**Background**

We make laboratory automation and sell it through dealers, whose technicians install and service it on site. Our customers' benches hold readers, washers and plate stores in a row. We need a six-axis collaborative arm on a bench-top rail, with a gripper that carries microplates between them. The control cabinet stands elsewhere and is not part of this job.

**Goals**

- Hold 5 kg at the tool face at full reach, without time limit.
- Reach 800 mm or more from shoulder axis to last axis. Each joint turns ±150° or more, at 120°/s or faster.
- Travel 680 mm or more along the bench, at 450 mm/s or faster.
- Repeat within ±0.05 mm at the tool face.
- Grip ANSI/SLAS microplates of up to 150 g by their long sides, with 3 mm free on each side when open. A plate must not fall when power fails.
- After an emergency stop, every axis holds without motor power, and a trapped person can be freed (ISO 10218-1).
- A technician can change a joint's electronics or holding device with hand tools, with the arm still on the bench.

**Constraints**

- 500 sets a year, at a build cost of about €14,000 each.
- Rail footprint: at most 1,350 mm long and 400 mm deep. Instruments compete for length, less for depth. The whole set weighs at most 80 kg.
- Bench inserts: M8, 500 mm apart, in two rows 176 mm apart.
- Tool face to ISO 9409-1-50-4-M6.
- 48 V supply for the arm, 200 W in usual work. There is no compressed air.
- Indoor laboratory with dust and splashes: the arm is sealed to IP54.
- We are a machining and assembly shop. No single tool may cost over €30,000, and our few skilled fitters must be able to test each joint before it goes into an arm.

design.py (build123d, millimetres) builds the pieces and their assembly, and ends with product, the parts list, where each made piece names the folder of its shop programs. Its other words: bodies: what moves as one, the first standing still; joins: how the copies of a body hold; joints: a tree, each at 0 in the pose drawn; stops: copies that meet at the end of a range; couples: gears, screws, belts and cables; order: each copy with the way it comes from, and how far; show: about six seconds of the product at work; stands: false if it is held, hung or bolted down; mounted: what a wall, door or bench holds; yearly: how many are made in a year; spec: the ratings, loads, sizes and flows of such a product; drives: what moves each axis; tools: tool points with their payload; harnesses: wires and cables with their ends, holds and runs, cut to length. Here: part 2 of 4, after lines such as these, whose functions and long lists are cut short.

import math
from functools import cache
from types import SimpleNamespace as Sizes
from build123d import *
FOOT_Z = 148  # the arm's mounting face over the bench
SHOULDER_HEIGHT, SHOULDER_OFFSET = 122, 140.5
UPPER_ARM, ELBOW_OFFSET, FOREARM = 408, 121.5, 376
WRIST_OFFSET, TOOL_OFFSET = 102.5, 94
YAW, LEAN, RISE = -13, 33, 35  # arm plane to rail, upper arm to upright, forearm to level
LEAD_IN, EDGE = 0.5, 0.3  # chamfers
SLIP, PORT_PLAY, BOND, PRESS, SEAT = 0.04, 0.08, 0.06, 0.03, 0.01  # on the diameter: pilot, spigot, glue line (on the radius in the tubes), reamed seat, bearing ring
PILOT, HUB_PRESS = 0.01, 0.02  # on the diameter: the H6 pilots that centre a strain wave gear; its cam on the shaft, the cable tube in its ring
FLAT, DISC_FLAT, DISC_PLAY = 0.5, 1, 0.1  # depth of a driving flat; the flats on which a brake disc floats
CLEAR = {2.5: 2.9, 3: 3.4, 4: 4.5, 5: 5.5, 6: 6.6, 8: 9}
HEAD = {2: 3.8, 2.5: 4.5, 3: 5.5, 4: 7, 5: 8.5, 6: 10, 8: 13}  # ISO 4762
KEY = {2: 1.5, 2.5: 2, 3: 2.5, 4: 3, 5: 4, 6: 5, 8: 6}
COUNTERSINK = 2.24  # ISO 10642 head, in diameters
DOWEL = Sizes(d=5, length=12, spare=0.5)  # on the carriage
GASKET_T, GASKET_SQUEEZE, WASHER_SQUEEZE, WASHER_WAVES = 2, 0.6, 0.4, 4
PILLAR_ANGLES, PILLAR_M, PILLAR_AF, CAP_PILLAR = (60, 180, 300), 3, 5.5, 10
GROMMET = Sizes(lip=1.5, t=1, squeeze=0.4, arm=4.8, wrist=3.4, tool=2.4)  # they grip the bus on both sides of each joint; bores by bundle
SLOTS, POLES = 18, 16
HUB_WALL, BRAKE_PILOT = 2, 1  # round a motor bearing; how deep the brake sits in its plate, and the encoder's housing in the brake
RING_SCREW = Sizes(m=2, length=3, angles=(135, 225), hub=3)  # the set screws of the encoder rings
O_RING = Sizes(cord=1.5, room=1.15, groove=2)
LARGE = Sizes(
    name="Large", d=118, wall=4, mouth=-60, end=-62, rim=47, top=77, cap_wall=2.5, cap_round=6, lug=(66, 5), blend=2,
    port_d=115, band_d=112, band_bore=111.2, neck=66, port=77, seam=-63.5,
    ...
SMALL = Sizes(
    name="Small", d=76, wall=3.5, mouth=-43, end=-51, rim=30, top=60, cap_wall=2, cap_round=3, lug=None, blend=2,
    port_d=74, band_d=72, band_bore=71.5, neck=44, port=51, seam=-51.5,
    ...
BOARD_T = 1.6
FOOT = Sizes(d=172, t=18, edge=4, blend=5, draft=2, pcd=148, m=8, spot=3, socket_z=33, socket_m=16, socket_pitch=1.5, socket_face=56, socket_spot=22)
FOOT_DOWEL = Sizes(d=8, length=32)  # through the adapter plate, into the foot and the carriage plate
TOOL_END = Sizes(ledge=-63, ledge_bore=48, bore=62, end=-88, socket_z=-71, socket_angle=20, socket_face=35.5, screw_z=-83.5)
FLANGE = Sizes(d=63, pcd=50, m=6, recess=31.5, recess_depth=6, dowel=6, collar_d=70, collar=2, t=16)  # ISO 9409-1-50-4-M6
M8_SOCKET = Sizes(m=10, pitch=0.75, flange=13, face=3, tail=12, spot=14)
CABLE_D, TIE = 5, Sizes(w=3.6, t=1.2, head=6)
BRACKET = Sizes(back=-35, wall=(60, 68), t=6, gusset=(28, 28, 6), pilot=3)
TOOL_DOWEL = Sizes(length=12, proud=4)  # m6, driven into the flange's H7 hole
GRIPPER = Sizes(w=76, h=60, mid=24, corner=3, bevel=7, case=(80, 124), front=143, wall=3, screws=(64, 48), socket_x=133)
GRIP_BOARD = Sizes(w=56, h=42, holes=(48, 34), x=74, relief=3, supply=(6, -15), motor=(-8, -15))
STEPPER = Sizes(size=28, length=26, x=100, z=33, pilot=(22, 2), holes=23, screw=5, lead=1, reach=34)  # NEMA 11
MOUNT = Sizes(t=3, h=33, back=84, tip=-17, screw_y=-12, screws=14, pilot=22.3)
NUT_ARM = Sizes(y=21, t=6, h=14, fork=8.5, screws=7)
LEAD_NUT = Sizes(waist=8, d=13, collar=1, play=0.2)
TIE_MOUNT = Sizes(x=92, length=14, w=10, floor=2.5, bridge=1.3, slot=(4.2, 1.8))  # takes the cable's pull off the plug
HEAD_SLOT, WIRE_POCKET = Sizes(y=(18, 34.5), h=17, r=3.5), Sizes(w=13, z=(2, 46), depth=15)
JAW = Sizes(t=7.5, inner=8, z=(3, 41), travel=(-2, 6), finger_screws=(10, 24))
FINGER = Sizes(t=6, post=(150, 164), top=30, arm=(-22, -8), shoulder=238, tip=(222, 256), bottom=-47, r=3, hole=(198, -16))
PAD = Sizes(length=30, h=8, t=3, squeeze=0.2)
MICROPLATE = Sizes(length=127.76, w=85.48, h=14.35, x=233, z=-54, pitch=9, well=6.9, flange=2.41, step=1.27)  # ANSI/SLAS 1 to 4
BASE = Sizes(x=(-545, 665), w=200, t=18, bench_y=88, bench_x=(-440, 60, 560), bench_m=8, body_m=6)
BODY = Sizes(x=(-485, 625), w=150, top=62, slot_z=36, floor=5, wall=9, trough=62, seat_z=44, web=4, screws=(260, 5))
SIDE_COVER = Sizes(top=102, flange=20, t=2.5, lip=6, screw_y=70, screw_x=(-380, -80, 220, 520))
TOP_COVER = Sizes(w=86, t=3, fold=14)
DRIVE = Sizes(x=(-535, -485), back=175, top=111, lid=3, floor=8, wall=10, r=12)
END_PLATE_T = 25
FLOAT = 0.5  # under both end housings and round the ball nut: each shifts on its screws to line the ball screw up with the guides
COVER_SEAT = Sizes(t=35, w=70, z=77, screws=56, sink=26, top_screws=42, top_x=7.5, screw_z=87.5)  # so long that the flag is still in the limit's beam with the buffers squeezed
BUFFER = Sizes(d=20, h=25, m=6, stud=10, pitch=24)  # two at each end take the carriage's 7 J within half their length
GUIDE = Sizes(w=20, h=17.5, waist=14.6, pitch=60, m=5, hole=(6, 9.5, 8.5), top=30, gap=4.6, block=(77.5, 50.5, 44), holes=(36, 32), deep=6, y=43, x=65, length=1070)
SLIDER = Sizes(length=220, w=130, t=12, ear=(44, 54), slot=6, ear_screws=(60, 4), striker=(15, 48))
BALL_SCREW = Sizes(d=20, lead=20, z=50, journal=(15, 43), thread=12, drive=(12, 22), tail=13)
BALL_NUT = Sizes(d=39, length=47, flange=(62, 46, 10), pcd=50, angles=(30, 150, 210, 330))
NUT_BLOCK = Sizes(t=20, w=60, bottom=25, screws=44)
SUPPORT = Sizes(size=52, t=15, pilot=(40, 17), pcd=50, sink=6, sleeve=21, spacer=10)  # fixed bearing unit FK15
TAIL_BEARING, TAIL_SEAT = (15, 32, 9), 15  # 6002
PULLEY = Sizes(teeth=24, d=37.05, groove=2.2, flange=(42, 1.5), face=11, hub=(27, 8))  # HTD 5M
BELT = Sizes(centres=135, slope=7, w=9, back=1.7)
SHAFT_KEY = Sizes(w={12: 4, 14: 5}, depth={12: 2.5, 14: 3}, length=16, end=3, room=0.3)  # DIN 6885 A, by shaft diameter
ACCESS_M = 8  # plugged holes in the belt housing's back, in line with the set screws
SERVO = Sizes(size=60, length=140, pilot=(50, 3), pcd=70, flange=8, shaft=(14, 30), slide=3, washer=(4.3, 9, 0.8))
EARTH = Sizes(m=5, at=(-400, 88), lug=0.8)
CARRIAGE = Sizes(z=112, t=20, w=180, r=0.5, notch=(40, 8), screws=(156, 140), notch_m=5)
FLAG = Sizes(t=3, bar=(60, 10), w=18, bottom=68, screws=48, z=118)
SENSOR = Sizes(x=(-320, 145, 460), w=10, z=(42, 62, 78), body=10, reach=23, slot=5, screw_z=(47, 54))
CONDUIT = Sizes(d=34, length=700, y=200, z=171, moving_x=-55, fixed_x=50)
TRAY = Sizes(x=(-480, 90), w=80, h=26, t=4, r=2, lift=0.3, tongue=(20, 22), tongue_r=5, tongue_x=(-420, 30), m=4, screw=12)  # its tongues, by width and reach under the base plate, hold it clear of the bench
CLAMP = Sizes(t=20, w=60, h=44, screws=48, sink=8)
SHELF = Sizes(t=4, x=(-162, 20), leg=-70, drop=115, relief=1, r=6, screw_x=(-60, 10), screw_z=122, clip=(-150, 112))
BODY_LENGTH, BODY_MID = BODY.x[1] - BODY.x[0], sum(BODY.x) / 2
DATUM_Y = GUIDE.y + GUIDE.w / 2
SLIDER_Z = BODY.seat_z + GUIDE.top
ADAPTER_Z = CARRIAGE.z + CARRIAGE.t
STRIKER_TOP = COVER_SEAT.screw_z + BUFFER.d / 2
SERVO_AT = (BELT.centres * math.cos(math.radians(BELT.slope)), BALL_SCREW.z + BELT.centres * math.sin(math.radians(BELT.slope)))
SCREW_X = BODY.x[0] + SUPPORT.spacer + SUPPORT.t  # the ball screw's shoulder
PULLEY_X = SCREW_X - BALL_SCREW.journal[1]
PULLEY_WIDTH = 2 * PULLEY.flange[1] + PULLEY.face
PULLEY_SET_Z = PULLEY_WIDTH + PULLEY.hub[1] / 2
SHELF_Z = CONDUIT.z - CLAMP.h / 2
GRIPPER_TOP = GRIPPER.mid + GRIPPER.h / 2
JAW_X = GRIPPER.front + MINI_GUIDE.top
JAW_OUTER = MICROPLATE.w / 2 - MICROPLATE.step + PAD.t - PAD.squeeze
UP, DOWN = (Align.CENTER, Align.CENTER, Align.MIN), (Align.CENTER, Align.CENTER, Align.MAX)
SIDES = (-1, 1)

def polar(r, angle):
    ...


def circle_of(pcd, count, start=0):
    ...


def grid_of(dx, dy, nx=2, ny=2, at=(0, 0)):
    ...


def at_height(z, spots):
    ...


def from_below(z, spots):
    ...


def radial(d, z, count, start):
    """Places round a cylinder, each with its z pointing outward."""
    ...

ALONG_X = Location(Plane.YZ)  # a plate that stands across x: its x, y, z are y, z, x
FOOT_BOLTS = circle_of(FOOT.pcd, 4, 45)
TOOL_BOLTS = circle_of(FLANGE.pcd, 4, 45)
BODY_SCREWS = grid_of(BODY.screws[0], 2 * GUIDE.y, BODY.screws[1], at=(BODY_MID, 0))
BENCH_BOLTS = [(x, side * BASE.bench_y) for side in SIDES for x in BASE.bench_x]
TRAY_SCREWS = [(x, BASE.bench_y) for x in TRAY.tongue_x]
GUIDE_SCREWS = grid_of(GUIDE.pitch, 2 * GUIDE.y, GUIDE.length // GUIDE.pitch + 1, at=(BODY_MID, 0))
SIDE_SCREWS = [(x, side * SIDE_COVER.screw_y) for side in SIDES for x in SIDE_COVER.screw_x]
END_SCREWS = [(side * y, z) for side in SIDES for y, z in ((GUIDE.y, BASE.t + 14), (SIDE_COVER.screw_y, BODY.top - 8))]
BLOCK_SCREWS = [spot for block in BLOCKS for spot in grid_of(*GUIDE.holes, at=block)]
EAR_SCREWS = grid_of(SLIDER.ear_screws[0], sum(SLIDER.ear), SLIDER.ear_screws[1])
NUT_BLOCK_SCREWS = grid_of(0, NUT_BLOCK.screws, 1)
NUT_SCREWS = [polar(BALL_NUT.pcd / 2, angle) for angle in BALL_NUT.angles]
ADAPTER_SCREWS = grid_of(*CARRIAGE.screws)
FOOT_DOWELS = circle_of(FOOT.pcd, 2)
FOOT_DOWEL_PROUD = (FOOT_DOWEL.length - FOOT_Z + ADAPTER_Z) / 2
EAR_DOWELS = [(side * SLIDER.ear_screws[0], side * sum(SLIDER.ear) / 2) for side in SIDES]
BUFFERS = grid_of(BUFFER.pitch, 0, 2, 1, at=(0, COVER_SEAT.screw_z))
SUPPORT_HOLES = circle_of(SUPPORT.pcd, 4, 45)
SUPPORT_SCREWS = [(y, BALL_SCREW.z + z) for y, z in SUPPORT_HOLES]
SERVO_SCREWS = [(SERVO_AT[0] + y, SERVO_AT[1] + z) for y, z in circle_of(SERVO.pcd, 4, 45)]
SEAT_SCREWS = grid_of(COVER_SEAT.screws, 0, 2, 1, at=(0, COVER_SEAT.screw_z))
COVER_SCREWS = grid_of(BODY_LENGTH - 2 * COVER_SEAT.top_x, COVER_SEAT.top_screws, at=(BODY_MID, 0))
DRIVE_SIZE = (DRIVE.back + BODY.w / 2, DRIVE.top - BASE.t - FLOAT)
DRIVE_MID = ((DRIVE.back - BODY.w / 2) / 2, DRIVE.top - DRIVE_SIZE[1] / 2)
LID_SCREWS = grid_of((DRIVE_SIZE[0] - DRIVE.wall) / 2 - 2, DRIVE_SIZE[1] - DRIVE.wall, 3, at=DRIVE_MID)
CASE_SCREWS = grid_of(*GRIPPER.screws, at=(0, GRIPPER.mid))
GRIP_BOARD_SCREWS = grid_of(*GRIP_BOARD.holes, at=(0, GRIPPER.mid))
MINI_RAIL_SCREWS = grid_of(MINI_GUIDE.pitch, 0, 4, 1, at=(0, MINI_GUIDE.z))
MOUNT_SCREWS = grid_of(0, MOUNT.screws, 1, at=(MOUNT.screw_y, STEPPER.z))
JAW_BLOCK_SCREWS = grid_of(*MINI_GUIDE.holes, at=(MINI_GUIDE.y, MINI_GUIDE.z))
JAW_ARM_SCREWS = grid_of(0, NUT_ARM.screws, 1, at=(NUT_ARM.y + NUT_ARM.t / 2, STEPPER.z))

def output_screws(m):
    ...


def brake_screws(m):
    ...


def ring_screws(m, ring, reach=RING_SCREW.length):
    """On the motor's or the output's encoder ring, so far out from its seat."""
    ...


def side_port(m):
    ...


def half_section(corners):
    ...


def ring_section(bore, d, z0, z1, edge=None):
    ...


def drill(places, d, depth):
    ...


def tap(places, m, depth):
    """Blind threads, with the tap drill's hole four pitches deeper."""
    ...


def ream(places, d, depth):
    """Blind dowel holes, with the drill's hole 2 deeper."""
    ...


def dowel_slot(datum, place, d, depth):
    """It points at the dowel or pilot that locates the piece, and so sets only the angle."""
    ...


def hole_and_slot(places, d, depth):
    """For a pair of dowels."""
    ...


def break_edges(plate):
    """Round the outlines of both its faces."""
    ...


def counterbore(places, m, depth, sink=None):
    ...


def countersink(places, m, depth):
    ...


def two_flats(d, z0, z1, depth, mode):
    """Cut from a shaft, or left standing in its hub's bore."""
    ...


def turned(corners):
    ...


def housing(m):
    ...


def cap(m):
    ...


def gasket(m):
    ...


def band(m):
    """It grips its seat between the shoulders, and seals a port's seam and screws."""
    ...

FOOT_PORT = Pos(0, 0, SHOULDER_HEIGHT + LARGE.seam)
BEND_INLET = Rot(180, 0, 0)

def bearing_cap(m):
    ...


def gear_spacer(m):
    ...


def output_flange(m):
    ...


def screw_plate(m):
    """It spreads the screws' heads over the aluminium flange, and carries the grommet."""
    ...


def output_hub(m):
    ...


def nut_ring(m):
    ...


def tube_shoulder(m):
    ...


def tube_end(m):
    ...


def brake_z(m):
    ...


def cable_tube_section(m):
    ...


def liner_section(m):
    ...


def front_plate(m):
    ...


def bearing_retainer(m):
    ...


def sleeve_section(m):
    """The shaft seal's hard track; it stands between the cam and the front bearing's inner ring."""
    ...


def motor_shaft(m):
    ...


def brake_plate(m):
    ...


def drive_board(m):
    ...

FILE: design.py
def flexspline(m):
    (bore, boss, thick), d, wall = m.boss, m.teeth_d - 0.4, m.teeth_d / 80
    with BuildPart() as cup:  # 200 teeth
        revolve(half_section([(bore, m.cup_z), (boss, m.cup_z), (boss, m.cup_z + 0.5), (d - wall, m.cup_z + 0.5, 3 * wall), (d - wall, m.gear_z[0] - 1), (d, m.gear_z[0]),
                              (d, m.gear_z[1]), (d - 3 * wall, m.gear_z[1]), (d - 3 * wall, m.cup_z + 0.5 + wall, 2.5 * wall), (boss, m.cup_z + 0.5 + wall),
                              (boss, m.cup_z + thick), (bore, m.cup_z + thick, LEAD_IN)]), Axis.Z)
        with Locations(*output_screws(m)):
            Hole(CLEAR[m.out_m] / 2)
    return cup.part


def wave_generator(m):
    d, (low, high) = m.teeth_d * 0.955, m.gear_z
    with BuildPart() as cam:
        revolve(half_section(ring_section(m.cam_seat, d, low, high - 0.5, EDGE)), Axis.Z)
        for z in (low, high - 2):  # between the races of its thin ball bearing
            revolve(half_section(ring_section(0.8 * d, 0.92 * d, z, z + 1.5)), Axis.Z, mode=Mode.SUBTRACT)
        two_flats(m.cam_seat, low + LEAD_IN, high - 1, FLAT, Mode.ADD)
    return cam.part


def cam_circlip(m):
    """It takes the cam's thrust toward the cup, and so keeps sleeve and front bearing on their shoulder too."""
    c = m.clip
    inner, across = c.groove / 2, (c.gap + c.lug[0]) / 2
    with BuildPart() as ring:
        with BuildSketch(Plane.XY.offset(m.gear_z[0])):
            with Locations((0, 0.2 * c.back)):
                Circle(inner + 0.8 * c.back)
            Rectangle(c.gap + 2 * c.lug[0], c.groove, align=(Align.CENTER, Align.MAX))
            Circle(inner + c.lug[1], mode=Mode.INTERSECT)
            Circle(inner, mode=Mode.SUBTRACT)
            Rectangle(c.gap, c.groove, align=(Align.CENTER, Align.MAX), mode=Mode.SUBTRACT)
            with Locations(*grid_of(2 * across, 0, 2, 1, at=(0, -math.sqrt((inner + c.lug[1] - c.hole) ** 2 - across ** 2)))):
                Circle(c.hole / 2, mode=Mode.SUBTRACT)
        extrude(amount=-c.t)
    return ring.part


def roller_ring(m, outer):
    (bore, d, width), z = m.roller, m.roller_z
    track, vee, middle = (bore + d) / 2 - 1, width / 4, z + width / 2
    edge, far = (track + 0.5, d) if outer else (track - 0.5, bore)
    return turned([(far, z, LEAD_IN), (edge, z), (edge, middle - vee), (edge + 2 * vee + (0 if outer else 0.9), middle), (edge, middle + vee), (edge, z + width), (far, z + width, LEAD_IN)])


def ball_ring(size, split_d, outer, ball=0):
    """The row of balls goes with the inner ring and runs in the outer ring's groove"""
    bore, d, width = size
    edge, far = (split_d + 0.2, d) if outer else (split_d - 0.2, bore)
    with BuildPart() as ring:
        revolve(half_section([(edge, 0), (far, 0, EDGE), (far, width, EDGE), (edge, width)]), Axis.Z)
        if ball:
            with Locations((0, 0, width / 2)):
                Torus(split_d / 2, ball / 2 + 0.1 * outer, mode=Mode.SUBTRACT if outer else Mode.ADD)
    return ring.part


def thin_ring(size, outer):
    return ball_ring(size, (size[0] + size[1]) / 2, outer, (size[1] - size[0]) / 4)


def o_ring(bore):
    with BuildPart() as ring:
        Torus((bore + O_RING.cord) / 2, O_RING.cord / 2)
    return ring.part


def grommet(m, bore):
    """Oval, so that it can't turn, with a lip on each side of its panel; the hole squeezes its slit shut on the wires."""
    g = GROMMET
    with BuildPart() as bush:
        for grow, z, high in ((2 * g.lip, -BOARD_T - g.t, g.t), (g.squeeze, -BOARD_T, BOARD_T), (2 * g.lip, 0, g.t)):
            with BuildSketch(Plane.XY.offset(z)):
                SlotOverall(m.grommet[0] + grow, m.grommet[1] + grow)
            extrude(amount=high)
        Hole(bore / 2)
        levels = bush.edges().group_by(Axis.Z)
        chamfer(levels[0] + levels[-1], EDGE)
    return bush.part


def lip_seal(size):
    bore, d, width = size
    room = d - bore
    return turned([(bore + 0.2 * room, 0), (d, 0, EDGE), (d, width, EDGE), (d - 0.3 * room, width), (d - 0.3 * room, 0.3 * width), (bore + 0.4 * room, 0.3 * width),
                   (bore + 0.4 * room, 0.9 * width), (bore, 0.8 * width), (bore, 0.6 * width)])


def wave_washer(m):
    bore, t, high = m.washer
    wave = (high + WASHER_SQUEEZE - t) / 2
    rims = [Edge.make_spline([(*polar(d / 2, a), wave + wave * math.cos(math.radians(WASHER_WAVES * a))) for a in range(0, 360, 9)], periodic=True) for d in (bore, m.rear[1] - 0.4)]
    with BuildPart() as washer:
        extrude(Face.make_surface_from_curves(*rims), amount=t, dir=(0, 0, 1))
    return washer.part


def stator_stack(m):
    with BuildPart() as stack:
        with BuildSketch(Plane.XY.offset(m.stack[0])):
            Circle(m.stator[1] / 2)
            Circle(m.stator[0] / 2, mode=Mode.SUBTRACT)
            with PolarLocations(m.stator[0] / 2, SLOTS):
                Rectangle(2.4, 1.2, mode=Mode.SUBTRACT)
        extrude(amount=m.stack[1] - m.stack[0])
    return stack.part


def winding_head(m):
    return turned(ring_section(m.stator[0] + 2.6, m.stator_stop - 2, 0, m.winding, 1))


def magnet_rotor(m):
    radius = m.stator[0] / 2 - 0.6
    with BuildPart() as rotor:
        with BuildSketch(Plane.XY.offset(m.stack[0] - 0.5)):
            Circle(radius)
            Circle(m.rotor_bore / 2, mode=Mode.SUBTRACT)
            with PolarLocations(radius, POLES):
                Rectangle(4, 0.6, mode=Mode.SUBTRACT)
        extrude(amount=m.stack[1] - m.stack[0] + 1)
    return rotor.part


def brake_body(m):
    (d, high), z = m.brake, brake_z(m)
    with BuildPart() as body:  # friction plate, spacer ring, armature and coil body
        revolve(half_section(ring_section(m.brake_seat + 2, d, z, z + high, EDGE)), Axis.Z)
        revolve(half_section(ring_section(0, m.motor_ring[1] + 3 + SLIP, z + high - BRAKE_PILOT, z + high)), Axis.Z, mode=Mode.SUBTRACT)
        revolve(half_section(ring_section(m.brake_seat, m.brake_pcd - 5, z + 1.5, z + 4)), Axis.Z, mode=Mode.SUBTRACT)
        revolve(half_section(ring_section(d - 2, d + 1, z + 1.5, z + 4)), Axis.Z, mode=Mode.SUBTRACT)
        with Locations(*brake_screws(m)):
            Hole(CLEAR[m.brake_m] / 2)
    return body.part


def brake_disc(m):
    """It floats on the shaft's two flats, and finds its own place between the brake's faces."""
    bore, faces = m.brake_seat + DISC_PLAY, (brake_z(m) + 1.6, brake_z(m) + 3.9)
    with BuildPart() as disc:
        revolve(half_section(ring_section(bore, m.brake_pcd - 6, *faces)), Axis.Z)
        two_flats(bore, *faces, DISC_FLAT, Mode.ADD)
    return disc.part


def ring_wall(m, ring):
    return (m.motor_ring[1] - m.ring_seat[0]) / 2 if ring == "motor" else RING_SCREW.length


def encoder_ring(m, ring, corners):
    with BuildPart() as hub:
        revolve(half_section(corners), Axis.Z)
        drill(ring_screws(m, ring, ring_wall(m, ring) + 1), RING_SCREW.m, ring_wall(m, ring) + 2)
    return hub.part


def motor_encoder_ring(m):
    (inner, d), bore, low = m.motor_ring, m.ring_seat[0] + PILOT, m.ring_seat[1]
    return encoder_ring(m, "motor", [(bore, low, 0.15), (d, low), (d, m.ring_top), (inner, m.ring_top), (inner, m.shaft_end), (bore, m.shaft_end)])


def output_encoder_ring(m):
    bore, hub, low = m.tube_tip + PILOT, m.tube_tip + 2 * RING_SCREW.length, tube_shoulder(m)
    return encoder_ring(m, "output", [(bore, low, 0.15), (m.out_ring, low), (m.out_ring, m.ring_top), (hub, m.ring_top), (hub, tube_end(m)), (bore, tube_end(m))])


def encoder_reader(m):
    d, room, foot, roof, hole = m.brake[0], m.motor_ring[1] + 1, brake_z(m) + m.brake[1], m.ring_top + 0.5, m.tube_tip + 2 * RING_SCREW.length + 1
    with BuildPart() as carrier:  # sensor board in an aluminium housing, piloted in the brake's steel back
        revolve(half_section([(room, foot - BRAKE_PILOT + 0.1), (room + 2, foot - BRAKE_PILOT + 0.1, 0.2), (room + 2, foot), (d, foot), (d, m.ring_top - 0.5), (room + 3, m.ring_top - 0.5),
                              (room + 3, m.reader_top), (hole, m.reader_top), (hole, roof), (room, roof)]), Axis.Z)
        counterbore(at_height(m.reader_top, brake_screws(m)), m.brake_m, m.reader_top - foot, m.reader_top - m.reader_seat)
    return carrier.part


def pillar(length, stud):
    with BuildPart() as post:
        with BuildSketch():
            RegularPolygon(PILLAR_AF / 2, 6, major_radius=False, rotation=30)
        extrude(amount=length)
        Cylinder(PILLAR_M / 2, stud, align=DOWN)
        drill([Pos(0, 0, length)], PILLAR_M, 7)
    return post.part


@cache
def screw(standard, m, length):
    """ISO 4762 cap, ISO 7380 button, ISO 10642 countersunk or ISO 4026 set screw."""
    head, top, key = {
        4762: ([(m, 0), (HEAD[m], 0), (HEAD[m], m, m / 10)], m, KEY[m]),
        7380: ([(m, 0), (1.9 * m, 0), (1.9 * m, 0.1 * m), (1.55 * m, 0.36 * m), (0.9 * m, 0.55 * m)], 0.55 * m, 0.8 * KEY[m]),
        10642: ([(m, (1 - COUNTERSINK) * m / 2), (COUNTERSINK * m, 0)], 0, 0.8 * KEY[m]),
        4026: ([(m, 0)], 0, m / 2),
    }[standard]
    with BuildPart() as bolt:
        revolve(half_section([(0, -length), (m, -length, m / 10), *head, (0, top)]), Axis.Z)
        with BuildSketch(Plane.XY.offset(top)):
            RegularPolygon(key / 2, 6, major_radius=False)
        extrude(amount=-0.45 * m, mode=Mode.SUBTRACT)
    return bolt.part


def panel_socket(m, flange, face, tail):
    """A round socket that screws into a wall; the plug comes from +z."""
    return turned([(0, -tail), (m, -tail, LEAD_IN), (m, 0), (flange, 0), (flange, face, LEAD_IN), (0.8 * m, face), (0.8 * m, face - 7), (0, face - 7)])


def make_m8_socket():
    return panel_socket(M8_SOCKET.m, M8_SOCKET.flange, M8_SOCKET.face, M8_SOCKET.tail)


def make_dust_cap():
    face = M8_SOCKET.face
    return turned([(0, face - 6), (8, face - 6), (8, face), (13, face), (13, face + 5), (20, face + 7), (20, face + 15, 2), (0, face + 15)])


ANGLED_PLUG = Sizes(d=11, axis=10, high=17, reach=28)
BASE_PLUG = Sizes(d=21, face=4, length=52)


def make_angled_plug():
    p, face = ANGLED_PLUG, M8_SOCKET.face
    with BuildPart() as plug:
        revolve(half_section([(0, face - 6), (7.9, face - 6), (7.9, face), (p.d + 1, face), (p.d + 1, p.high, 2), (0, p.high)]), Axis.Z)
        with Locations(Pos(0, 0, p.axis) * Rot(0, -90, 0)):
            Cone(p.d / 2, CABLE_D / 2 + 1, p.reach, align=UP)
    return plug.part


def make_base_socket():
    return panel_socket(FOOT.socket_m, BASE_PLUG.d - 1, BASE_PLUG.face, 12)


def make_base_plug():
    p, nose = BASE_PLUG, 0.8 * FOOT.socket_m - 0.1
    return turned([(0, p.face - 6), (nose, p.face - 6), (nose, p.face), (p.d, p.face, 1), (p.d, p.face + 16, 1), (p.d - 3, p.face + 16),
                   (p.d - 3, p.length - 10), (p.d - 8, p.length), (0, p.length)])


# ---- Gripper; pieces that stand across x are drawn with their z along it
def bracket_profile():
    b = BRACKET
    return [(b.back, -b.t), (b.wall[1], -b.t), (b.wall[1], GRIPPER.h - b.t), (b.wall[0], GRIPPER.h - b.t), (b.wall[0], b.gusset[1]), (b.gusset[0], 0), (b.back, 0)]


BRACKET_CORNER = 9
BRACKET_THREADS = [ALONG_X * spot for spot in at_height(BRACKET.wall[1], CASE_SCREWS)]


def make_gripper_bracket():
    b = BRACKET
    with BuildPart() as bracket:
        with BuildSketch(Plane.XZ):
            Polygon(*bracket_profile(), align=None)
        extrude(amount=GRIPPER.w / 2, both=True)
        with BuildSketch():  # leaves a gusset at each side
            RectangleRounded(2 * b.wall[0], GRIPPER.w - 2 * b.gusset[2], BRACKET_CORNER)
        extrude(amount=GRIPPER.h, mode=Mode.SUBTRACT)
        revolve(half_section([(0, 0), (FLANGE.recess - SLIP, 0), (FLANGE.recess - SLIP, b.pilot, LEAD_IN), (0, b.pilot)]), Axis.Z)
        countersink(from_below(-b.t, TOOL_BOLTS), FLANGE.m, b.t)
        dowel_slot(Pos(0, 0, 0), Pos(FLANGE.pcd / 2, 0, 0), FLANGE.dowel, TOOL_DOWEL.proud + DOWEL.spare)
        tap(BRACKET_THREADS[:2], 3, b.wall[1] - b.wall[0])  # the lower two run on into the foot
        drill(BRACKET_THREADS[2:], 3, b.wall[1] - b.wall[0])
    return bracket.part


def gripper_outline(corner=GRIPPER.corner):
    with BuildSketch() as outline:
        with Locations((0, GRIPPER.mid)):
            Rectangle(GRIPPER.w, GRIPPER.h)
        chamfer(outline.vertices(), corner)
    return outline.sketch


def make_gripper_back():
    board, top = GRIP_BOARD, GRIPPER.case[0] - BRACKET.wall[1]
    floor = board.x - BRACKET.wall[1]
    with BuildPart() as cover:
        extrude(gripper_outline(), amount=top)
        with BuildSketch(Plane.XY.offset(floor)):  # the board's pocket
            with Locations((0, GRIPPER.mid)):
                RectangleRounded(board.w + 2, board.h + 2, 5)
        extrude(amount=top, mode=Mode.SUBTRACT)
        with BuildSketch(Plane.XY.offset(floor)):  # room for its leads
            with Locations((0, GRIPPER.mid)):
                RectangleRounded(board.holes[0] - 8, board.h, 5)
        extrude(amount=-board.relief, mode=Mode.SUBTRACT)
        drill(at_height(top, CASE_SCREWS), CLEAR[3], top)
        drill(at_height(floor, GRIP_BOARD_SCREWS), 2.5, floor)
    return cover.part


def case_section():
    g, outline = GRIPPER, gripper_outline(GRIPPER.bevel)
    with BuildSketch() as room:
        with Locations((0, g.mid)):
            Rectangle(g.w - 2 * g.wall, g.h - 2 * g.wall)
        with Locations(*grid_of(g.w - g.wall, g.h - g.wall, at=(0, g.mid))):  # bosses for the four screws
            RectangleRounded(17, 17, 4, mode=Mode.SUBTRACT)
    with BuildSketch() as section:
        add(outline)
        add(room.sketch, mode=Mode.SUBTRACT)
        with Locations(*CASE_SCREWS):
            Circle(CLEAR[3] / 2, mode=Mode.SUBTRACT)
    return section.sketch


CASE_PANEL = Sizes(length=38, h=42, depth=0.6, r=3.5)


def make_gripper_case():
    length = GRIPPER.case[1] - GRIPPER.case[0]
    with BuildPart() as case:
        extrude(case_section(), amount=length)
        for side in SIDES:  # the sunk panel in each side
            with BuildSketch(Plane.YZ.offset(side * GRIPPER.w / 2)):
                with Locations((GRIPPER.mid, length / 2)):
                    RectangleRounded(CASE_PANEL.h, CASE_PANEL.length, CASE_PANEL.r)
            extrude(amount=-side * CASE_PANEL.depth, mode=Mode.SUBTRACT)
        drill([Pos(0, GRIPPER_TOP, TIE_MOUNT.x - GRIPPER.case[0]) * Rot(-90, 0, 0)], 3, GRIPPER.wall)
    return case.part


def make_tie_mount():
    t, high = TIE_MOUNT, ANGLED_PLUG.axis - CABLE_D / 2
    with BuildPart() as mount:
        with BuildSketch():
            RectangleRounded(t.length, t.w, 2)
        extrude(amount=high)
        with Locations((0, 0, high - t.bridge)):
            Box(t.slot[0], t.w, t.slot[1], align=DOWN, mode=Mode.SUBTRACT)
        counterbore([Pos(0, 0, high)], 3, high, high - t.floor)
    return mount.part


HEAD_SOCKET = Pos(0, GRIPPER_TOP, GRIPPER.socket_x - GRIPPER.case[1]) * Rot(-90, 0, 0)


def make_gripper_head():
    thick, slot, pocket = GRIPPER.front - GRIPPER.case[1], HEAD_SLOT, WIRE_POCKET
    with BuildPart() as head:
        extrude(gripper_outline(), amount=thick)
        with BuildSketch():
            with Locations(*grid_of(sum(slot.y), 0, 2, 1, at=(0, STEPPER.z))):
                RectangleRounded(slot.y[1] - slot.y[0], slot.h, slot.r)
        extrude(amount=thick, mode=Mode.SUBTRACT)
        with BuildSketch():
            with Locations((0, sum(pocket.z) / 2)):
                RectangleRounded(pocket.w, pocket.z[1] - pocket.z[0], slot.r)
        extrude(amount=pocket.depth, mode=Mode.SUBTRACT)
        drill([HEAD_SOCKET], M8_SOCKET.m, M8_SOCKET.tail)
        counterbore(at_height(thick, CASE_SCREWS), 3, thick, CASE_SCREW_SINK)
        tap(at_height(thick, MINI_RAIL_SCREWS), 3, 7)
        counterbore(at_height(thick, MOUNT_SCREWS), 3, thick)
    return head.part


CASE_SCREW_SINK = 11


def make_stepper_mount():
    t, face, wall = MOUNT.t, STEPPER.length / 2, GRIPPER.case[1]
    with BuildPart() as mount:
        with BuildSketch(Plane.XY.offset(STEPPER.z)) as angle:
            Polygon((MOUNT.back, face), (wall - t, face), (wall - t, MOUNT.tip), (wall, MOUNT.tip), (wall, face + t), (MOUNT.back, face + t), align=None)
            fillet(angle.vertices().sort_by_distance((wall, face + t))[0], 2 * t)
            fillet(angle.vertices().sort_by_distance((wall - t, face))[0], t)
        extrude(amount=MOUNT.h / 2, both=True)
        drill([STEPPER_FACE * Pos(0, 0, t)], MOUNT.pilot, t)
        drill([STEPPER_FACE * spot for spot in at_height(t, grid_of(STEPPER.holes, STEPPER.holes))], CLEAR[2.5], t)
        drill([ALONG_X * spot for spot in at_height(wall, MOUNT_SCREWS)], 3, t)
    return mount.part


STEPPER_FACE = Pos(STEPPER.x, STEPPER.length / 2, STEPPER.z) * Rot(-90, 0, 0)


def make_stepper():
    s = STEPPER
    with BuildPart() as motor:
        Box(s.size, s.size, s.length, align=DOWN)
        chamfer(motor.edges().filter_by(Axis.Z), 1.5)
        Cylinder(s.pilot[0] / 2, s.pilot[1], align=UP)
        Hole(s.screw / 2 + 0.03)
        revolve(half_section(ring_section(0, 16.2, 5 - s.length, -5)), Axis.Z, mode=Mode.SUBTRACT)
        drill(at_height(0, grid_of(s.holes, s.holes)), 2.5, 4)
    return motor.part


def make_stepper_screw():
    s, half = STEPPER, STEPPER.length / 2 - 5.1
    return turned([(0, -s.reach), (s.screw, -s.reach, LEAD_IN), (s.screw, -half), (16, -half), (16, half), (s.screw, half), (s.screw, s.reach, LEAD_IN), (0, s.reach)])


def make_lead_nut():
    """Its square waist floats in the arm's fork, so it follows the spindle; the collars pass only the thrust."""
    n = LEAD_NUT
    with BuildPart() as nut:
        with Locations((0, 0, NUT_ARM.t)):
            Box(n.waist, n.waist, NUT_ARM.t + n.play, align=DOWN)
        with Locations((0, 0, NUT_ARM.t), (0, 0, -n.play - n.collar)):
            Cylinder(n.d / 2, n.collar, align=UP)
        Hole(STEPPER.screw / 2 + 0.05)
    return nut.part


ARM_REACH = JAW_X - STEPPER.x
ARM_SCREWS = [Pos(ARM_REACH, side * NUT_ARM.screws / 2, NUT_ARM.t / 2) * Rot(0, 90, 0) for side in SIDES]


def make_nut_arm():
    a = NUT_ARM
    with BuildPart() as arm:
        with Locations((ARM_REACH, 0, 0)):
            Box(ARM_REACH + a.h / 2, a.h, a.t, align=(Align.MAX, Align.CENTER, Align.MIN))
        with BuildSketch():
            with Locations((a.fork - a.h, 0)):
                SlotOverall(2 * a.h, a.fork)
        extrude(amount=a.t, mode=Mode.SUBTRACT)
        tap(ARM_SCREWS, 3, 8)
    return arm.part


FINGER_SCREWS = [Pos(JAW_OUTER, z, 0) * Rot(0, 90, 0) for z in JAW.finger_screws]


def make_jaw():
    with BuildPart() as jaw:
        with BuildSketch():
            with Locations((JAW.inner, JAW.z[0])):
                RectangleRounded(JAW_OUTER - JAW.inner, JAW.z[1] - JAW.z[0], 1.5, align=(Align.MIN, Align.MIN))
            with Locations(*JAW_BLOCK_SCREWS, *JAW_ARM_SCREWS):
                Circle(CLEAR[3] / 2, mode=Mode.SUBTRACT)
        extrude(amount=JAW.t / 2, both=True)
        tap(FINGER_SCREWS, 3, 9)
    return jaw.part


def make_finger():
    f = FINGER
    with BuildPart() as finger:
        with BuildSketch() as outline:
            Polygon((f.post[0], f.top), (f.post[0], f.arm[0]), (f.tip[0], f.arm[0]), (f.tip[0], f.bottom), (f.tip[1], f.bottom), (f.tip[1], f.arm[0]),
                    (f.shoulder, f.arm[1]), (f.post[1], f.arm[1]), (f.post[1], f.top), align=None)
            fillet(outline.vertices(), f.r)
            with Locations(*[(JAW_X + JAW.t / 2, z) for z in JAW.finger_screws], f.hole):
                Circle(CLEAR[3] / 2, mode=Mode.SUBTRACT)
        extrude(amount=f.t)
    return finger.part


def make_finger_pad():
    with BuildPart() as pad:
        with BuildSketch():
            RectangleRounded(PAD.length, PAD.h, 2)
        extrude(amount=PAD.t)
    return pad.part


def make_gripper_board():
    with BuildPart() as board:
        with BuildSketch():
            RectangleRounded(GRIP_BOARD.w, GRIP_BOARD.h, 4)
            with Locations(*grid_of(*GRIP_BOARD.holes)):
                Circle(1.35, mode=Mode.SUBTRACT)
        extrude(amount=BOARD_T)
    return board.part


def make_microplate():
    p = MICROPLATE
    with BuildPart() as plate:
        with BuildSketch():
            RectangleRounded(p.length, p.w, 3)
        extrude(amount=p.flange)
        with BuildSketch():
            RectangleRounded(p.length - 2 * p.step, p.w - 2 * p.step, 2)
        extrude(amount=p.h)
        drill(at_height(p.h, grid_of(p.pitch, p.pitch, 12, 8)), p.well, p.h - 3.5)
    return plate.part


# ---- Rail
def guide_section(g, play):
    w, waist = g.w / 2 + play, g.waist / 2 + play
    half = [(w, -play), (w, g.h * 0.45), (waist, g.h * 0.58), (waist, g.h * 0.68), (w, g.h * 0.8), (w, g.h + play)]
    with BuildSketch(Plane.YZ) as section:
        Polygon(*half, *[(-y, z) for y, z in half[::-1]], align=None)
    return section.sketch


def guide_rail(g, length):
    with BuildPart() as rail:
        extrude(guide_section(g, 0), amount=length / 2, both=True)
        places = at_height(g.h, grid_of(g.pitch, 0, length // g.pitch + 1, 1))
        drill(places, g.hole[0], g.h)
        drill(places, *g.hole[1:])
    return rail.part


def guide_block(g):
    over_caps, steel, width = g.block
    with BuildPart() as block:
        with Locations((0, 0, g.gap)):
            Box(steel, width, g.top - g.gap, align=UP)
            Box(over_caps, width - 1, g.top - g.gap - 0.5, align=UP)
        extrude(guide_section(g, 0.05), amount=over_caps, both=True, mode=Mode.SUBTRACT)
        drill(at_height(g.top, grid_of(*g.holes)), g.m, g.deep)
    return block.part


def make_base_plate():
    with BuildPart() as plate:
        with Locations((sum(BASE.x) / 2, 0, 0)):
            Box(BASE.x[1] - BASE.x[0], BASE.w, BASE.t, align=UP)
        chamfer(plate.edges().filter_by(Axis.Z), LEAD_IN)
        break_edges(plate)
        counterbore(from_below(0, BODY_SCREWS), BASE.body_m, BASE.t)
        counterbore(at_height(BASE.t, BENCH_BOLTS), BASE.bench_m, BASE.t)
        with BuildSketch():  # recesses for the conduit tray's tongues, open at the plate's edge
            with Locations(*[(x, BASE.w / 2) for x in TRAY.tongue_x]):
                RectangleRounded(TRAY.tongue[0] + 1, 2 * TRAY.tongue[1] + 1, TRAY.tongue_r)
        extrude(amount=TRAY.t + TRAY.lift, mode=Mode.SUBTRACT)
        counterbore(at_height(BASE.t, TRAY_SCREWS), TRAY.m, BASE.t, BASE.t - TRAY.lift - TRAY.screw)
        tap(at_height(BASE.t, [EARTH.at]), EARTH.m, 9)
    return plate.part


def body_section():
    b, side = BODY, BODY.w / 2
    with BuildSketch() as section:
        Polygon((0, BASE.t), (side, BASE.t), (side, b.top), (side - b.wall, b.top), (side - b.wall, b.seat_z), (b.trough / 2, b.seat_z),
                (b.trough / 2, BASE.t + b.floor), (0, BASE.t + b.floor), align=None)
        with Locations((GUIDE.y + 14, (BASE.t + b.seat_z) / 2)):  # hollow beside the guide's seat
            RectangleRounded(14, b.seat_z - BASE.t - 2 * b.web, 3, mode=Mode.SUBTRACT)
        with Locations((side, b.slot_z)):  # T-slot for M4 nuts
            Rectangle(6, 4.5, mode=Mode.SUBTRACT)
        with Locations((side - 4, b.slot_z)):
            Rectangle(4, 7.5, mode=Mode.SUBTRACT)
        with Locations((DATUM_Y, b.seat_z)):  # datum edge for the guide
            Rectangle(3, 3, align=(Align.MIN, Align.MIN))
        mirror(about=Plane.YZ)
    return section.sketch


SENSOR_SCREWS = [Pos(x, -BODY.w / 2, z) * Rot(90, 0, 0) for x in SENSOR.x for z in SENSOR.screw_z]
BODY_END_SCREWS = [ALONG_X * spot for spot in from_below(BODY.x[0], END_SCREWS) + at_height(BODY.x[1], END_SCREWS)]


def make_rail_body():
    with BuildPart() as body:
        extrude(Plane.YZ.offset(BODY.x[0]) * body_section(), amount=BODY_LENGTH, dir=(1, 0, 0))
        tap(at_height(BODY.seat_z, GUIDE_SCREWS), GUIDE.m, 9)
        tap(at_height(BODY.top, SIDE_SCREWS), 3, 7)
        tap(from_below(BASE.t, BODY_SCREWS), BASE.body_m, 10)
        tap(BODY_END_SCREWS, 5, 14)
        tap(SENSOR_SCREWS, 3, 5)
    return body.part


def side_cover_section():
    c, side = SIDE_COVER, BODY.w / 2
    inner = side - c.flange
    with BuildSketch() as section:
        Polygon((side - BODY.wall, BODY.top), (side, BODY.top), (side, c.top), (inner, c.top), (inner, c.top - c.lip), (inner + c.t, c.top - c.lip),
                (inner + c.t, c.top - c.t), (side - BODY.wall, c.top - c.t), align=None)
        chamfer(section.vertices().group_by(Axis.X)[-1], 1)
        with Locations((side - BODY.wall / 2, (BODY.top + c.top) / 2)):
            RectangleRounded(BODY.wall - 4, c.top - BODY.top - 2 * c.t, 1, mode=Mode.SUBTRACT)
    return section.sketch


def make_side_cover():
    with BuildPart() as cover:
        extrude(Plane.YZ * side_cover_section(), amount=BODY_LENGTH / 2 - 0.5, both=True)
        drill([Pos(x - BODY_MID, SIDE_COVER.screw_y, SIDE_COVER.top) for x in SIDE_COVER.screw_x], CLEAR[3], SIDE_COVER.top - BODY.top)
    return cover.part

def make_top_cover():
    c = TOP_COVER
    with BuildPart() as cover:
        with BuildSketch(Plane.YZ):
            RectangleRounded(c.w, c.w, 2 * c.t, align=(Align.CENTER, Align.MAX))
            with Locations((0, -c.t)):
                RectangleRounded(c.w - 2 * c.t, c.w, c.t, align=(Align.CENTER, Align.MAX), mode=Mode.SUBTRACT)
            Rectangle(c.w, c.fold, align=(Align.CENTER, Align.MAX), mode=Mode.INTERSECT)
        extrude(amount=BODY_LENGTH / 2 - 0.5, both=True)
        drill([Pos(x - BODY_MID, y, 0) for x, y in COVER_SCREWS], CLEAR[4], c.t)
    return cover.part


SEAT_TOP = SIDE_COVER.top - TOP_COVER.t
SEAT_TOP_SCREWS = [Pos(side * COVER_SEAT.top_screws / 2, SEAT_TOP, COVER_SEAT.top_x) * Rot(-90, 0, 0) for side in SIDES]


def make_cover_seat():
    s = COVER_SEAT
    with BuildPart() as seat:
        with Locations((0, s.z, 0)):
            Box(s.w, SEAT_TOP - s.z, s.t, align=(Align.CENTER, Align.MIN, Align.MIN))
        counterbore(at_height(s.t, SEAT_SCREWS), 5, s.t, s.sink)
        tap(at_height(s.t, BUFFERS), BUFFER.m, BUFFER.stud + 2)
        tap(SEAT_TOP_SCREWS, 4, 9)
    return seat.part


DRIVE_DEPTH = DRIVE.x[1] - DRIVE.x[0] - DRIVE.lid
BELT_ROOM = Sizes(y=(-32, 170), r=DRIVE.r)
ACCESS_HOLES = [Pos(DRIVE.back, z, x - BODY.x[0]) * Rot(0, 90, 0) for z, x in ((BALL_SCREW.z, PULLEY_X - PULLEY_SET_Z), (SERVO_AT[1], PULLEY_X - PULLEY_WIDTH + PULLEY_SET_Z))]


def drive_outline():
    with BuildSketch() as outline:
        with Locations(DRIVE_MID):
            RectangleRounded(*DRIVE_SIZE, 2)
    return outline.sketch


def make_belt_housing():
    with BuildPart() as box:
        extrude(drive_outline(), amount=-DRIVE_DEPTH)
        break_edges(box)
        with BuildSketch(Plane.XY.offset(-DRIVE.floor)):
            with Locations((sum(BELT_ROOM.y) / 2, DRIVE_MID[1] - 0.5)):
                RectangleRounded(BELT_ROOM.y[1] - BELT_ROOM.y[0], DRIVE_SIZE[1] - 2 * DRIVE.wall + 1, BELT_ROOM.r)
        extrude(amount=-DRIVE_DEPTH, mode=Mode.SUBTRACT)
        with BuildSketch():
            with Locations((0, BALL_SCREW.z)):
                Circle(SUPPORT.pilot[0] / 2)
            with Locations(SERVO_AT):  # the motor slides to tighten the belt
                SlotCenterToCenter(SERVO.slide, SERVO.pilot[0] + 0.2)
        extrude(amount=-DRIVE.floor, mode=Mode.SUBTRACT)
        counterbore(from_below(-DRIVE_DEPTH, END_SCREWS), 5, DRIVE_DEPTH, END_SINK)
        drill(at_height(0, SUPPORT_SCREWS + SEAT_SCREWS), 5, DRIVE.floor)
        drill(at_height(0, SERVO_SCREWS), 4, DRIVE.floor)
        tap(from_below(-DRIVE_DEPTH, LID_SCREWS), 3, 7)
        drill(ACCESS_HOLES, ACCESS_M, DRIVE.wall)
    return box.part


END_SINK = 9


def make_belt_lid():
    with BuildPart() as lid:
        extrude(drive_outline(), amount=DRIVE.lid)
        drill(at_height(DRIVE.lid, LID_SCREWS), CLEAR[3], DRIVE.lid)
    return lid.part


def make_end_plate():
    with BuildPart() as plate:
        with BuildSketch():
            with Locations((0, DRIVE_MID[1])):
                RectangleRounded(BODY.w, DRIVE_SIZE[1], 2)
        extrude(amount=END_PLATE_T)
        break_edges(plate)
        drill(from_below(0, [(0, BALL_SCREW.z)]), TAIL_BEARING[1], TAIL_SEAT)
        counterbore(at_height(END_PLATE_T, END_SCREWS), 5, END_PLATE_T)
        tap(from_below(0, SEAT_SCREWS), 5, 9)
    return plate.part


def make_slider():
    s, ear = SLIDER, CARRIAGE.z - SLIDER_Z
    with BuildPart() as slider:
        Box(s.length, s.w, s.t, align=UP)
        with Locations(*grid_of(0, sum(s.ear), 1)):
            Box(s.length, s.ear[1] - s.ear[0], ear, align=UP)
        with Locations(*grid_of(s.length - s.striker[0], 0, 2, 1)):  # these meet the buffers' whole faces
            Box(*s.striker, STRIKER_TOP - SLIDER_Z, align=UP)
        Box(NUT_BLOCK.t + SLIP, s.w, s.slot, align=UP, mode=Mode.SUBTRACT)
        counterbore(at_height(s.t, BLOCK_SCREWS), GUIDE.m, s.t)
        countersink(at_height(s.t, NUT_BLOCK_SCREWS), 5, s.t)
        tap(at_height(ear, EAR_SCREWS), 5, 12)
        ream(at_height(ear, EAR_DOWELS), DOWEL.d - PRESS, DOWEL.length / 2)
    return slider.part


BLOCK_TOP = SLIDER_Z + SLIDER.slot - BALL_SCREW.z
BLOCK_TOP_SCREWS = [Pos(y, BLOCK_TOP, NUT_BLOCK.t / 2) * Rot(-90, 0, 0) for _, y in NUT_BLOCK_SCREWS]


def make_nut_block():
    n = NUT_BLOCK
    with BuildPart() as block:
        with BuildSketch() as outline:
            with Locations((0, BLOCK_TOP)):
                Rectangle(n.w, BLOCK_TOP + BALL_SCREW.z - n.bottom, align=(Align.CENTER, Align.MAX))
            chamfer(outline.vertices().group_by(Axis.Y)[0], 5)
            Circle(BALL_NUT.d / 2 + FLOAT, mode=Mode.SUBTRACT)
        extrude(amount=n.t)
        tap(from_below(0, NUT_SCREWS), 5, 12)
        tap(BLOCK_TOP_SCREWS, 5, 8)
    return block.part


FLAG_SCREWS = [Pos(side * FLAG.screws / 2, -CARRIAGE.w / 2, FLAG.z) * Rot(90, 0, 0) for side in SIDES]
SHELF_SCREWS = [Pos(x, CARRIAGE.w / 2, SHELF.screw_z) * Rot(-90, 0, 0) for x in SHELF.screw_x]
NOTCH_SCREWS = [Pos(side * (SLIDER.length - CARRIAGE.notch[0]) / 2, CARRIAGE.notch[1] - CARRIAGE.w / 2, CARRIAGE.z + CARRIAGE.t / 2) * Rot(90, 0, 0) for side in SIDES]


def make_carriage_plate():
    c = CARRIAGE
    with BuildPart() as plate:
        with BuildSketch() as outline:
            Rectangle(SLIDER.length, c.w)
            with Locations(*grid_of(SLIDER.length, c.w)):
                RectangleRounded(2 * c.notch[0], 2 * c.notch[1], c.notch[1] - 1, mode=Mode.SUBTRACT)
            fillet([corner for axis in (Axis.X, Axis.Y) for end in (0, -1) for corner in outline.vertices().group_by(axis)[end]], c.r)
        extrude(amount=c.t)
        break_edges(plate)
        counterbore(at_height(c.t, EAR_SCREWS), 5, c.t)
        drill(at_height(c.t, ADAPTER_SCREWS), 8, c.t)
        hole_and_slot(from_below(0, EAR_DOWELS), DOWEL.d, DOWEL.length / 2 + DOWEL.spare)
        hole_and_slot(at_height(c.t, FOOT_DOWELS), FOOT_DOWEL.d, FOOT_DOWEL_PROUD + DOWEL.spare)
        tap([Pos(0, 0, -c.z) * spot for spot in NOTCH_SCREWS], c.notch_m, 10)
        tap([Pos(0, 0, -c.z) * spot for spot in FLAG_SCREWS], 3, 8)
        tap([Pos(0, 0, -c.z) * spot for spot in SHELF_SCREWS], 5, 11)
    return plate.part


def make_adapter_plate():
    thick = FOOT_Z - ADAPTER_Z
    with BuildPart() as plate:
        with BuildSketch():
            RectangleRounded(CARRIAGE.w, CARRIAGE.w - 1, 3)
        extrude(amount=thick)
        break_edges(plate)
        counterbore(at_height(thick, ADAPTER_SCREWS), 8, thick)
        drill(at_height(thick, FOOT_BOLTS), FOOT.m, thick)
        drill(at_height(thick, FOOT_DOWELS), FOOT_DOWEL.d - PRESS, thick)
    return plate.part


def make_sensor_flag():
    with BuildPart() as flag:
        with BuildSketch():
            RectangleRounded(*FLAG.bar, 1.5)
            RectangleRounded(FLAG.w, FLAG.z - FLAG.bottom, 1.5, align=(Align.CENTER, Align.MAX))
            with Locations(*grid_of(FLAG.screws, 0, 2, 1)):
                Circle(CLEAR[3] / 2, mode=Mode.SUBTRACT)
        extrude(amount=FLAG.t)
    return flag.part


def make_slot_sensor():
    s, slot = SENSOR, (CARRIAGE.w - BODY.w + FLAG.t) / 2
    with BuildPart() as sensor:
        with BuildSketch(Plane.YZ):
            Polygon((0, s.z[0]), (0, s.z[2]), (-s.reach, s.z[2]), (-s.reach, s.z[1]), (-s.body, s.z[1] - 3), (-s.body, s.z[0]), align=None)
            with Locations((-slot, FLAG.bottom - 2)):
                Rectangle(s.slot, s.reach, align=(Align.CENTER, Align.MIN), mode=Mode.SUBTRACT)
        extrude(amount=s.w / 2, both=True)
        drill([Pos(0, 0, z) * Rot(-90, 0, 0) for z in s.screw_z], CLEAR[3], s.body)
    return sensor.part


CLAMP_SCREWS = grid_of(0, CLAMP.screws, 1)
SHELF_EDGE, SHELF_BACK = CARRIAGE.w / 2 + 2 * SHELF.t + SHELF.relief, CONDUIT.y + CLAMP.w / 2 + 2
CLIP = Sizes(length=20, w=22, h=12, screw=11)  # the gripper cable's clamp


def make_cable_shelf():
    s, front = SHELF, CARRIAGE.w / 2
    with BuildPart() as shelf:
        with BuildSketch(Plane.YZ.offset(s.x[0])) as angle:
            Polygon((front, s.drop), (front + s.t, s.drop), (front + s.t, SHELF_Z - s.t), (SHELF_BACK, SHELF_Z - s.t), (SHELF_BACK, SHELF_Z), (front, SHELF_Z), align=None)
            fillet(angle.vertices().sort_by_distance((front, SHELF_Z))[0], 2 * s.t)
            fillet(angle.vertices().sort_by_distance((front + s.t, SHELF_Z - s.t))[0], s.t)
        extrude(amount=s.x[1] - s.x[0])
        with Locations((CONDUIT.moving_x - CLAMP.t / 2, s.clip[1] + CLIP.w, SHELF_Z)):  # clear of the conduit's loop
            Box(SLIDER.length, SLIDER.length, s.t, align=(Align.MAX, Align.MIN, Align.MAX), mode=Mode.SUBTRACT)
        with Locations((s.leg, SHELF_EDGE, SHELF_Z)):  # the leg ends beside the carriage; only the deck reaches over the belt housing, a finger's room above it
            Box(SLIDER.length, SLIDER.length, SHELF_Z, align=Align.MAX, mode=Mode.SUBTRACT)
        fillet(shelf.edges().filter_by(Axis.Z).group_by(Axis.X)[0], s.r)
        drill([spot * Pos(0, 0, s.t) for spot in SHELF_SCREWS], CLEAR[5], s.t)
        drill(at_height(SHELF_Z, SHELF_THREADS), 4, s.t)
    return shelf.part


SHELF_THREADS = [(CONDUIT.moving_x, CONDUIT.y + y) for _, y in CLAMP_SCREWS] + [(SHELF.clip[0], SHELF.clip[1] + CLIP.screw)]


def make_conduit_tray():
    c, on_the_bench = TRAY, (Align.CENTER, Align.MIN)
    with BuildPart() as tray:
        with BuildSketch(Plane.YZ.offset(c.x[0])):
            RectangleRounded(c.w, c.w, 2 * c.t, align=on_the_bench)
            with Locations((0, c.t)):
                RectangleRounded(c.w - 2 * c.t, c.w, c.t, align=on_the_bench, mode=Mode.SUBTRACT)
            Rectangle(c.w, c.h, align=on_the_bench, mode=Mode.INTERSECT)
        extrude(amount=c.x[1] - c.x[0])
        fillet(tray.edges().filter_by(Axis.Y).group_by(Axis.Z)[-1], c.r)
        skins = [face for face in tray.faces() if face.bounding_box().size.X > c.x[1] - c.x[0] - c.r]
        chamfer([edge for edge in tray.edges() if sum(edge in skin.edges() for skin in skins) == 1], EDGE)  # the cut edges
        with Locations(*[(x, -c.w / 2, 0) for x in c.tongue_x]):  # the wall is left out where a tongue runs on from the floor
            Box(c.tongue[0] + 2 * SHELF.relief, 4 * c.t, 3 * c.h, mode=Mode.SUBTRACT)
        with BuildSketch():
            with Locations(*[(x, BASE.w / 2 - c.tongue[1] - CONDUIT.y) for x in c.tongue_x]):
                RectangleRounded(c.tongue[0], CONDUIT.y - BASE.w / 2 + c.tongue[1] - c.w / 4, c.tongue_r, align=(Align.CENTER, Align.MIN))
        extrude(amount=c.t)
        drill([Pos(x, y - CONDUIT.y, c.t) for x, y in TRAY_SCREWS], c.m, c.t)
        drill([Pos(CONDUIT.fixed_x, y, c.t) for _, y in CLAMP_SCREWS], 4, c.t)
    return tray.part


def make_conduit_clamp():
    with BuildPart() as clamp:
        with BuildSketch(Plane.YZ):
            RectangleRounded(CLAMP.w, CLAMP.h, 2)
            Circle(CONDUIT.d / 2, mode=Mode.SUBTRACT)
        extrude(amount=CLAMP.t / 2, both=True)
        counterbore(at_height(CLAMP.h / 2, CLAMP_SCREWS), 4, CLAMP.h, CLAMP.sink)
    return clamp.part


def make_cable_clamp():
    with BuildPart() as clamp:
        with BuildSketch(Plane.YZ):
            with Locations((CLIP.screw / 2, 0)):
                RectangleRounded(CLIP.w, CLIP.h, 1.5)
            Circle(CABLE_D / 2, mode=Mode.SUBTRACT)
        extrude(amount=CLIP.length / 2, both=True)
        drill([Pos(0, CLIP.screw, CLIP.h / 2)], CLEAR[4], CLIP.h)
    return clamp.part


def add_flat(d, z0, z1):
    with Locations((d / 2 - FLAT, 0, z0)):
        Box(d, d, z1 - z0, align=(Align.MIN, Align.CENTER, Align.MIN), mode=Mode.SUBTRACT)


def key_seat(d, tip):
    """The keyway's floor, opposite the flat, on a shaft that ends at tip."""
    return Pos(SHAFT_KEY.depth[d] - d / 2, 0, tip + SHAFT_KEY.end + SHAFT_KEY.length / 2) * Rot(0, -90, 0)


def shaft_key(d):
    with BuildPart() as key:
        with BuildSketch():
            SlotOverall(SHAFT_KEY.length, SHAFT_KEY.w[d])
        extrude(amount=SHAFT_KEY.w[d])
    return key.part


def make_ball_screw():
    s, length = BALL_SCREW, BODY.x[1] - SCREW_X
    (journal, seat), (end, reach) = s.journal, s.drive
    with BuildPart() as spindle:
        revolve(half_section([(0, -seat - reach), (end, -seat - reach, LEAD_IN), (end, -seat), (journal, -seat), (journal, 0), (s.d, 0, LEAD_IN), (s.d, length, LEAD_IN),
                              (journal + SEAT, length), (journal + SEAT, length + s.tail, LEAD_IN), (0, length + s.tail)]), Axis.Z)
        add_flat(end, -seat - reach, -seat - 10)
        add(key_seat(end, -seat - reach) * shaft_key(end), mode=Mode.SUBTRACT)
    return spindle.part


def make_ball_nut():
    n, (d, flats, thick) = BALL_NUT, BALL_NUT.flange
    with BuildPart() as nut:
        with BuildSketch():
            Circle(d / 2)
            Rectangle(d, flats, mode=Mode.INTERSECT)
        extrude(amount=-thick)
        Cylinder((n.d - SLIP) / 2, n.length - thick, align=UP)
        Hole(BALL_SCREW.d / 2 + 0.2)
        drill(at_height(0, NUT_SCREWS), CLEAR[5], thick)
    return nut.part


def make_support_spacer():
    with BuildPart() as spacer:
        with BuildSketch():
            RectangleRounded(SUPPORT.size, SUPPORT.size, 4)
            Circle(SUPPORT.pilot[0] / 2 + 0.1, mode=Mode.SUBTRACT)
            with Locations(*SUPPORT_HOLES):
                Circle(CLEAR[5] / 2, mode=Mode.SUBTRACT)
        extrude(amount=SUPPORT.spacer)
    return spacer.part


def make_support_unit():
    with BuildPart() as unit:
        with BuildSketch():
            RectangleRounded(SUPPORT.size, SUPPORT.size, 4)
        extrude(amount=SUPPORT.t)
        Cylinder((SUPPORT.pilot[0] - SLIP) / 2, SUPPORT.pilot[1], align=DOWN)
        Hole(SUPPORT.sleeve / 2 + 0.05)
        revolve(half_section(ring_section(0, SUPPORT.sleeve + 5.1, -12.05, 10.05)), Axis.Z, mode=Mode.SUBTRACT)
        counterbore(at_height(SUPPORT.t, SUPPORT_HOLES), 5, SUPPORT.t, SUPPORT.sink)
    return unit.part


def make_support_rings():
    bore, d, end = BALL_SCREW.journal[0], SUPPORT.sleeve, -SUPPORT.pilot[1] - 1
    return turned([(bore, end), (d, end), (d, -12), (d + 5, -12), (d + 5, 10), (d, 10), (d, SUPPORT.t), (bore, SUPPORT.t)])


def make_buffer():
    b = BUFFER
    return turned([(0, -b.stud), (b.m, -b.stud, EDGE), (b.m, 0), (b.d, 0), (b.d, b.h, 1), (0, b.h)])


def make_servo_washer():
    return turned(ring_section(*SERVO.washer[:2], 0, SERVO.washer[2]))


def dowel(d, length):
    return turned([(0, 0), (d, 0, d / 10), (d, length, d / 10), (0, length)])


def make_lock_nut():
    with BuildPart() as nut:
        with BuildSketch():
            RegularPolygon(11, 6, major_radius=False)
            Circle(BALL_SCREW.journal[0] / 2, mode=Mode.SUBTRACT)
        extrude(amount=8)
    return nut.part


def pulley(bore):
    p, (flange, t), back = PULLEY, PULLEY.flange, PULLEY_WIDTH
    with BuildPart() as wheel:
        revolve(half_section([(bore, 0), (flange, 0), (flange, t), (p.d, t), (p.d, back - t), (flange, back - t), (flange, back), (p.hub[0], back),
                              (p.hub[0], back + p.hub[1]), (bore, back + p.hub[1])]), Axis.Z)
        with BuildSketch(Plane.XY.offset(t)):
            with PolarLocations(p.d / 2, p.teeth):
                SlotOverall(2 * p.groove, 3.1)
        extrude(amount=p.face, mode=Mode.SUBTRACT)
        drill(radial(p.hub[0], PULLEY_SET_Z, 1, 0), 5, p.hub[0] / 2)
        Box(bore / 2 + SHAFT_KEY.w[bore] - SHAFT_KEY.depth[bore] + SHAFT_KEY.room, SHAFT_KEY.w[bore], back + p.hub[1], align=(Align.MAX, Align.CENTER, Align.MIN), mode=Mode.SUBTRACT)
    return wheel.part


def make_belt():
    with BuildPart() as belt:  # its teeth lie in the pulleys' grooves
        with BuildSketch():
            with Locations((BELT.centres / 2, 0)):
                SlotCenterToCenter(BELT.centres, PULLEY.d + 2 * BELT.back)
                SlotCenterToCenter(BELT.centres, PULLEY.d, mode=Mode.SUBTRACT)
        extrude(amount=BELT.w / 2, both=True)
    return belt.part


def make_servo():
    s = SERVO
    with BuildPart() as motor:
        with BuildSketch():
            RectangleRounded(s.size, s.size, 3)
            with Locations(*circle_of(s.pcd, 4, 45)):
                Circle(CLEAR[5] / 2, mode=Mode.SUBTRACT)
        extrude(amount=s.flange)
        with BuildSketch(Plane.XY.offset(s.flange)):
            Rectangle(s.size, s.size)
            with Locations(*grid_of(s.size, s.size)):
                RectangleRounded(21, 21, 4, mode=Mode.SUBTRACT)
        extrude(amount=s.length - s.flange)
        Cylinder(s.pilot[0] / 2, s.pilot[1], align=DOWN)
        revolve(half_section([(0, -s.pilot[1]), (s.shaft[0] + 0.1, -s.pilot[1]), (s.shaft[0] + 0.1, 14.9), (31, 14.9), (31, 85.1), (0, 85.1)]), Axis.Z, mode=Mode.SUBTRACT)
    return motor.part


def make_servo_rotor():
    d, reach = SERVO.shaft
    with BuildPart() as rotor:
        revolve(half_section([(0, -reach), (d, -reach, LEAD_IN), (d, 15), (30, 15), (30, 85), (0, 85)]), Axis.Z)
        add_flat(d, -reach, -DRIVE.floor)
        add(key_seat(d, -reach) * shaft_key(d), mode=Mode.SUBTRACT)
    return rotor.part


# ---- The made pieces of both joint sizes
def make_large_housing():
    return housing(LARGE)


def make_small_housing():
    return housing(SMALL)


def make_large_cap():
    return cap(LARGE)


def make_small_cap():
    return cap(SMALL)


def make_large_gasket():
    return gasket(LARGE)


def make_small_gasket():
    return gasket(SMALL)


def make_large_band():
    return band(LARGE)


def make_small_band():
    return band(SMALL)


def make_large_bearing_cap():
    return bearing_cap(LARGE)


def make_small_bearing_cap():
    return bearing_cap(SMALL)


def make_large_gear_spacer():
    return gear_spacer(LARGE)


def make_small_gear_spacer():
    return gear_spacer(SMALL)


def make_large_output_flange():
    return output_flange(LARGE)


def make_small_output_flange():
    return output_flange(SMALL)


def make_large_screw_plate():
    return screw_plate(LARGE)


def make_small_screw_plate():
    return screw_plate(SMALL)


def make_large_output_hub():
    return output_hub(LARGE)


def make_small_output_hub():
    return output_hub(SMALL)


def make_large_nut_ring():
    return nut_ring(LARGE)


def make_small_nut_ring():
    return nut_ring(SMALL)


def make_large_cable_tube():
    return turned(cable_tube_section(LARGE))


def make_small_cable_tube():
    return turned(cable_tube_section(SMALL))


def make_large_liner():
    return turned(liner_section(LARGE))


def make_small_liner():
    return turned(liner_section(SMALL))


def make_large_front_plate():
    return front_plate(LARGE)


def make_small_front_plate():
    return front_plate(SMALL)


def make_large_bearing_retainer():
    return bearing_retainer(LARGE)


def make_small_bearing_retainer():
    return bearing_retainer(SMALL)


def make_large_seal_sleeve():
    return turned(sleeve_section(LARGE))


def make_small_seal_sleeve():
    return turned(sleeve_section(SMALL))


def make_large_motor_shaft():
    return motor_shaft(LARGE)


def make_small_motor_shaft():
    return motor_shaft(SMALL)


def make_large_brake_plate():
    return brake_plate(LARGE)


def make_small_brake_plate():
    return brake_plate(SMALL)


def make_large_drive_board():
    return drive_board(LARGE)


def make_small_drive_board():
    return drive_board(SMALL)


# ---- Where everything stands
ZENITH, OUT, RIGHT = Vector(0, 0, 1), Vector(*polar(1, YAW - 90)), Vector(*polar(1, YAW))
UPPER = RIGHT * polar(1, LEAN)[1] + ZENITH * polar(1, LEAN)[0]
FORE = ZENITH * polar(1, RISE)[1] - RIGHT * polar(1, RISE)[0]


def frame(origin, x_dir, z_dir):
    return Location(Plane(origin, x_dir=x_dir, z_dir=z_dir))


def point(place, *local):
    return list((place * Pos(*local)).position)


def way(place, *local):
    return list((place * Pos(*local)).position - place.position)


def within(places, spots):
    return [place * spot for place in places for spot in spots]


def raised(places, *heights):
    return within(places, [Pos(0, 0, z) for z in heights])


def placed(piece, places):
    return [place * piece for place in places]


J1 = frame((0, 0, FOOT_Z + SHOULDER_HEIGHT), OUT, ZENITH)
J2 = frame(J1.position + OUT * SHOULDER_OFFSET, UPPER, OUT)
J3 = frame(J2.position + UPPER * UPPER_ARM, -UPPER, OUT)
J4 = frame(J3.position - OUT * ELBOW_OFFSET + FORE * FOREARM, -FORE, -OUT)
J5 = frame(J4.position + OUT * WRIST_OFFSET, -OUT, RIGHT)
J6 = frame(J5.position - RIGHT * WRIST_OFFSET, RIGHT, ZENITH)
LARGE.at, SMALL.at = [J1, J2, J3], [J4, J5, J6]
LARGE.out = [Pos(J1.position), frame(J2.position, ZENITH, OUT), frame(J3.position, FORE, OUT)]
SMALL.out = [frame(J4.position, RIGHT, -OUT), frame(J5.position, ZENITH, RIGHT), Pos(J6.position) * Rot(0, 0, 180 + TOOL_END.socket_angle)]
FOOT_AT, BEND_AT, TOOL_END_AT = Pos(0, 0, FOOT_Z), frame(J3.position + OUT * LARGE.seam, FORE, -OUT), SMALL.out[2]
LARGE.ports = [FOOT_AT * FOOT_PORT, *within(LARGE.at, [side_port(LARGE)]), BEND_AT * BEND_INLET]
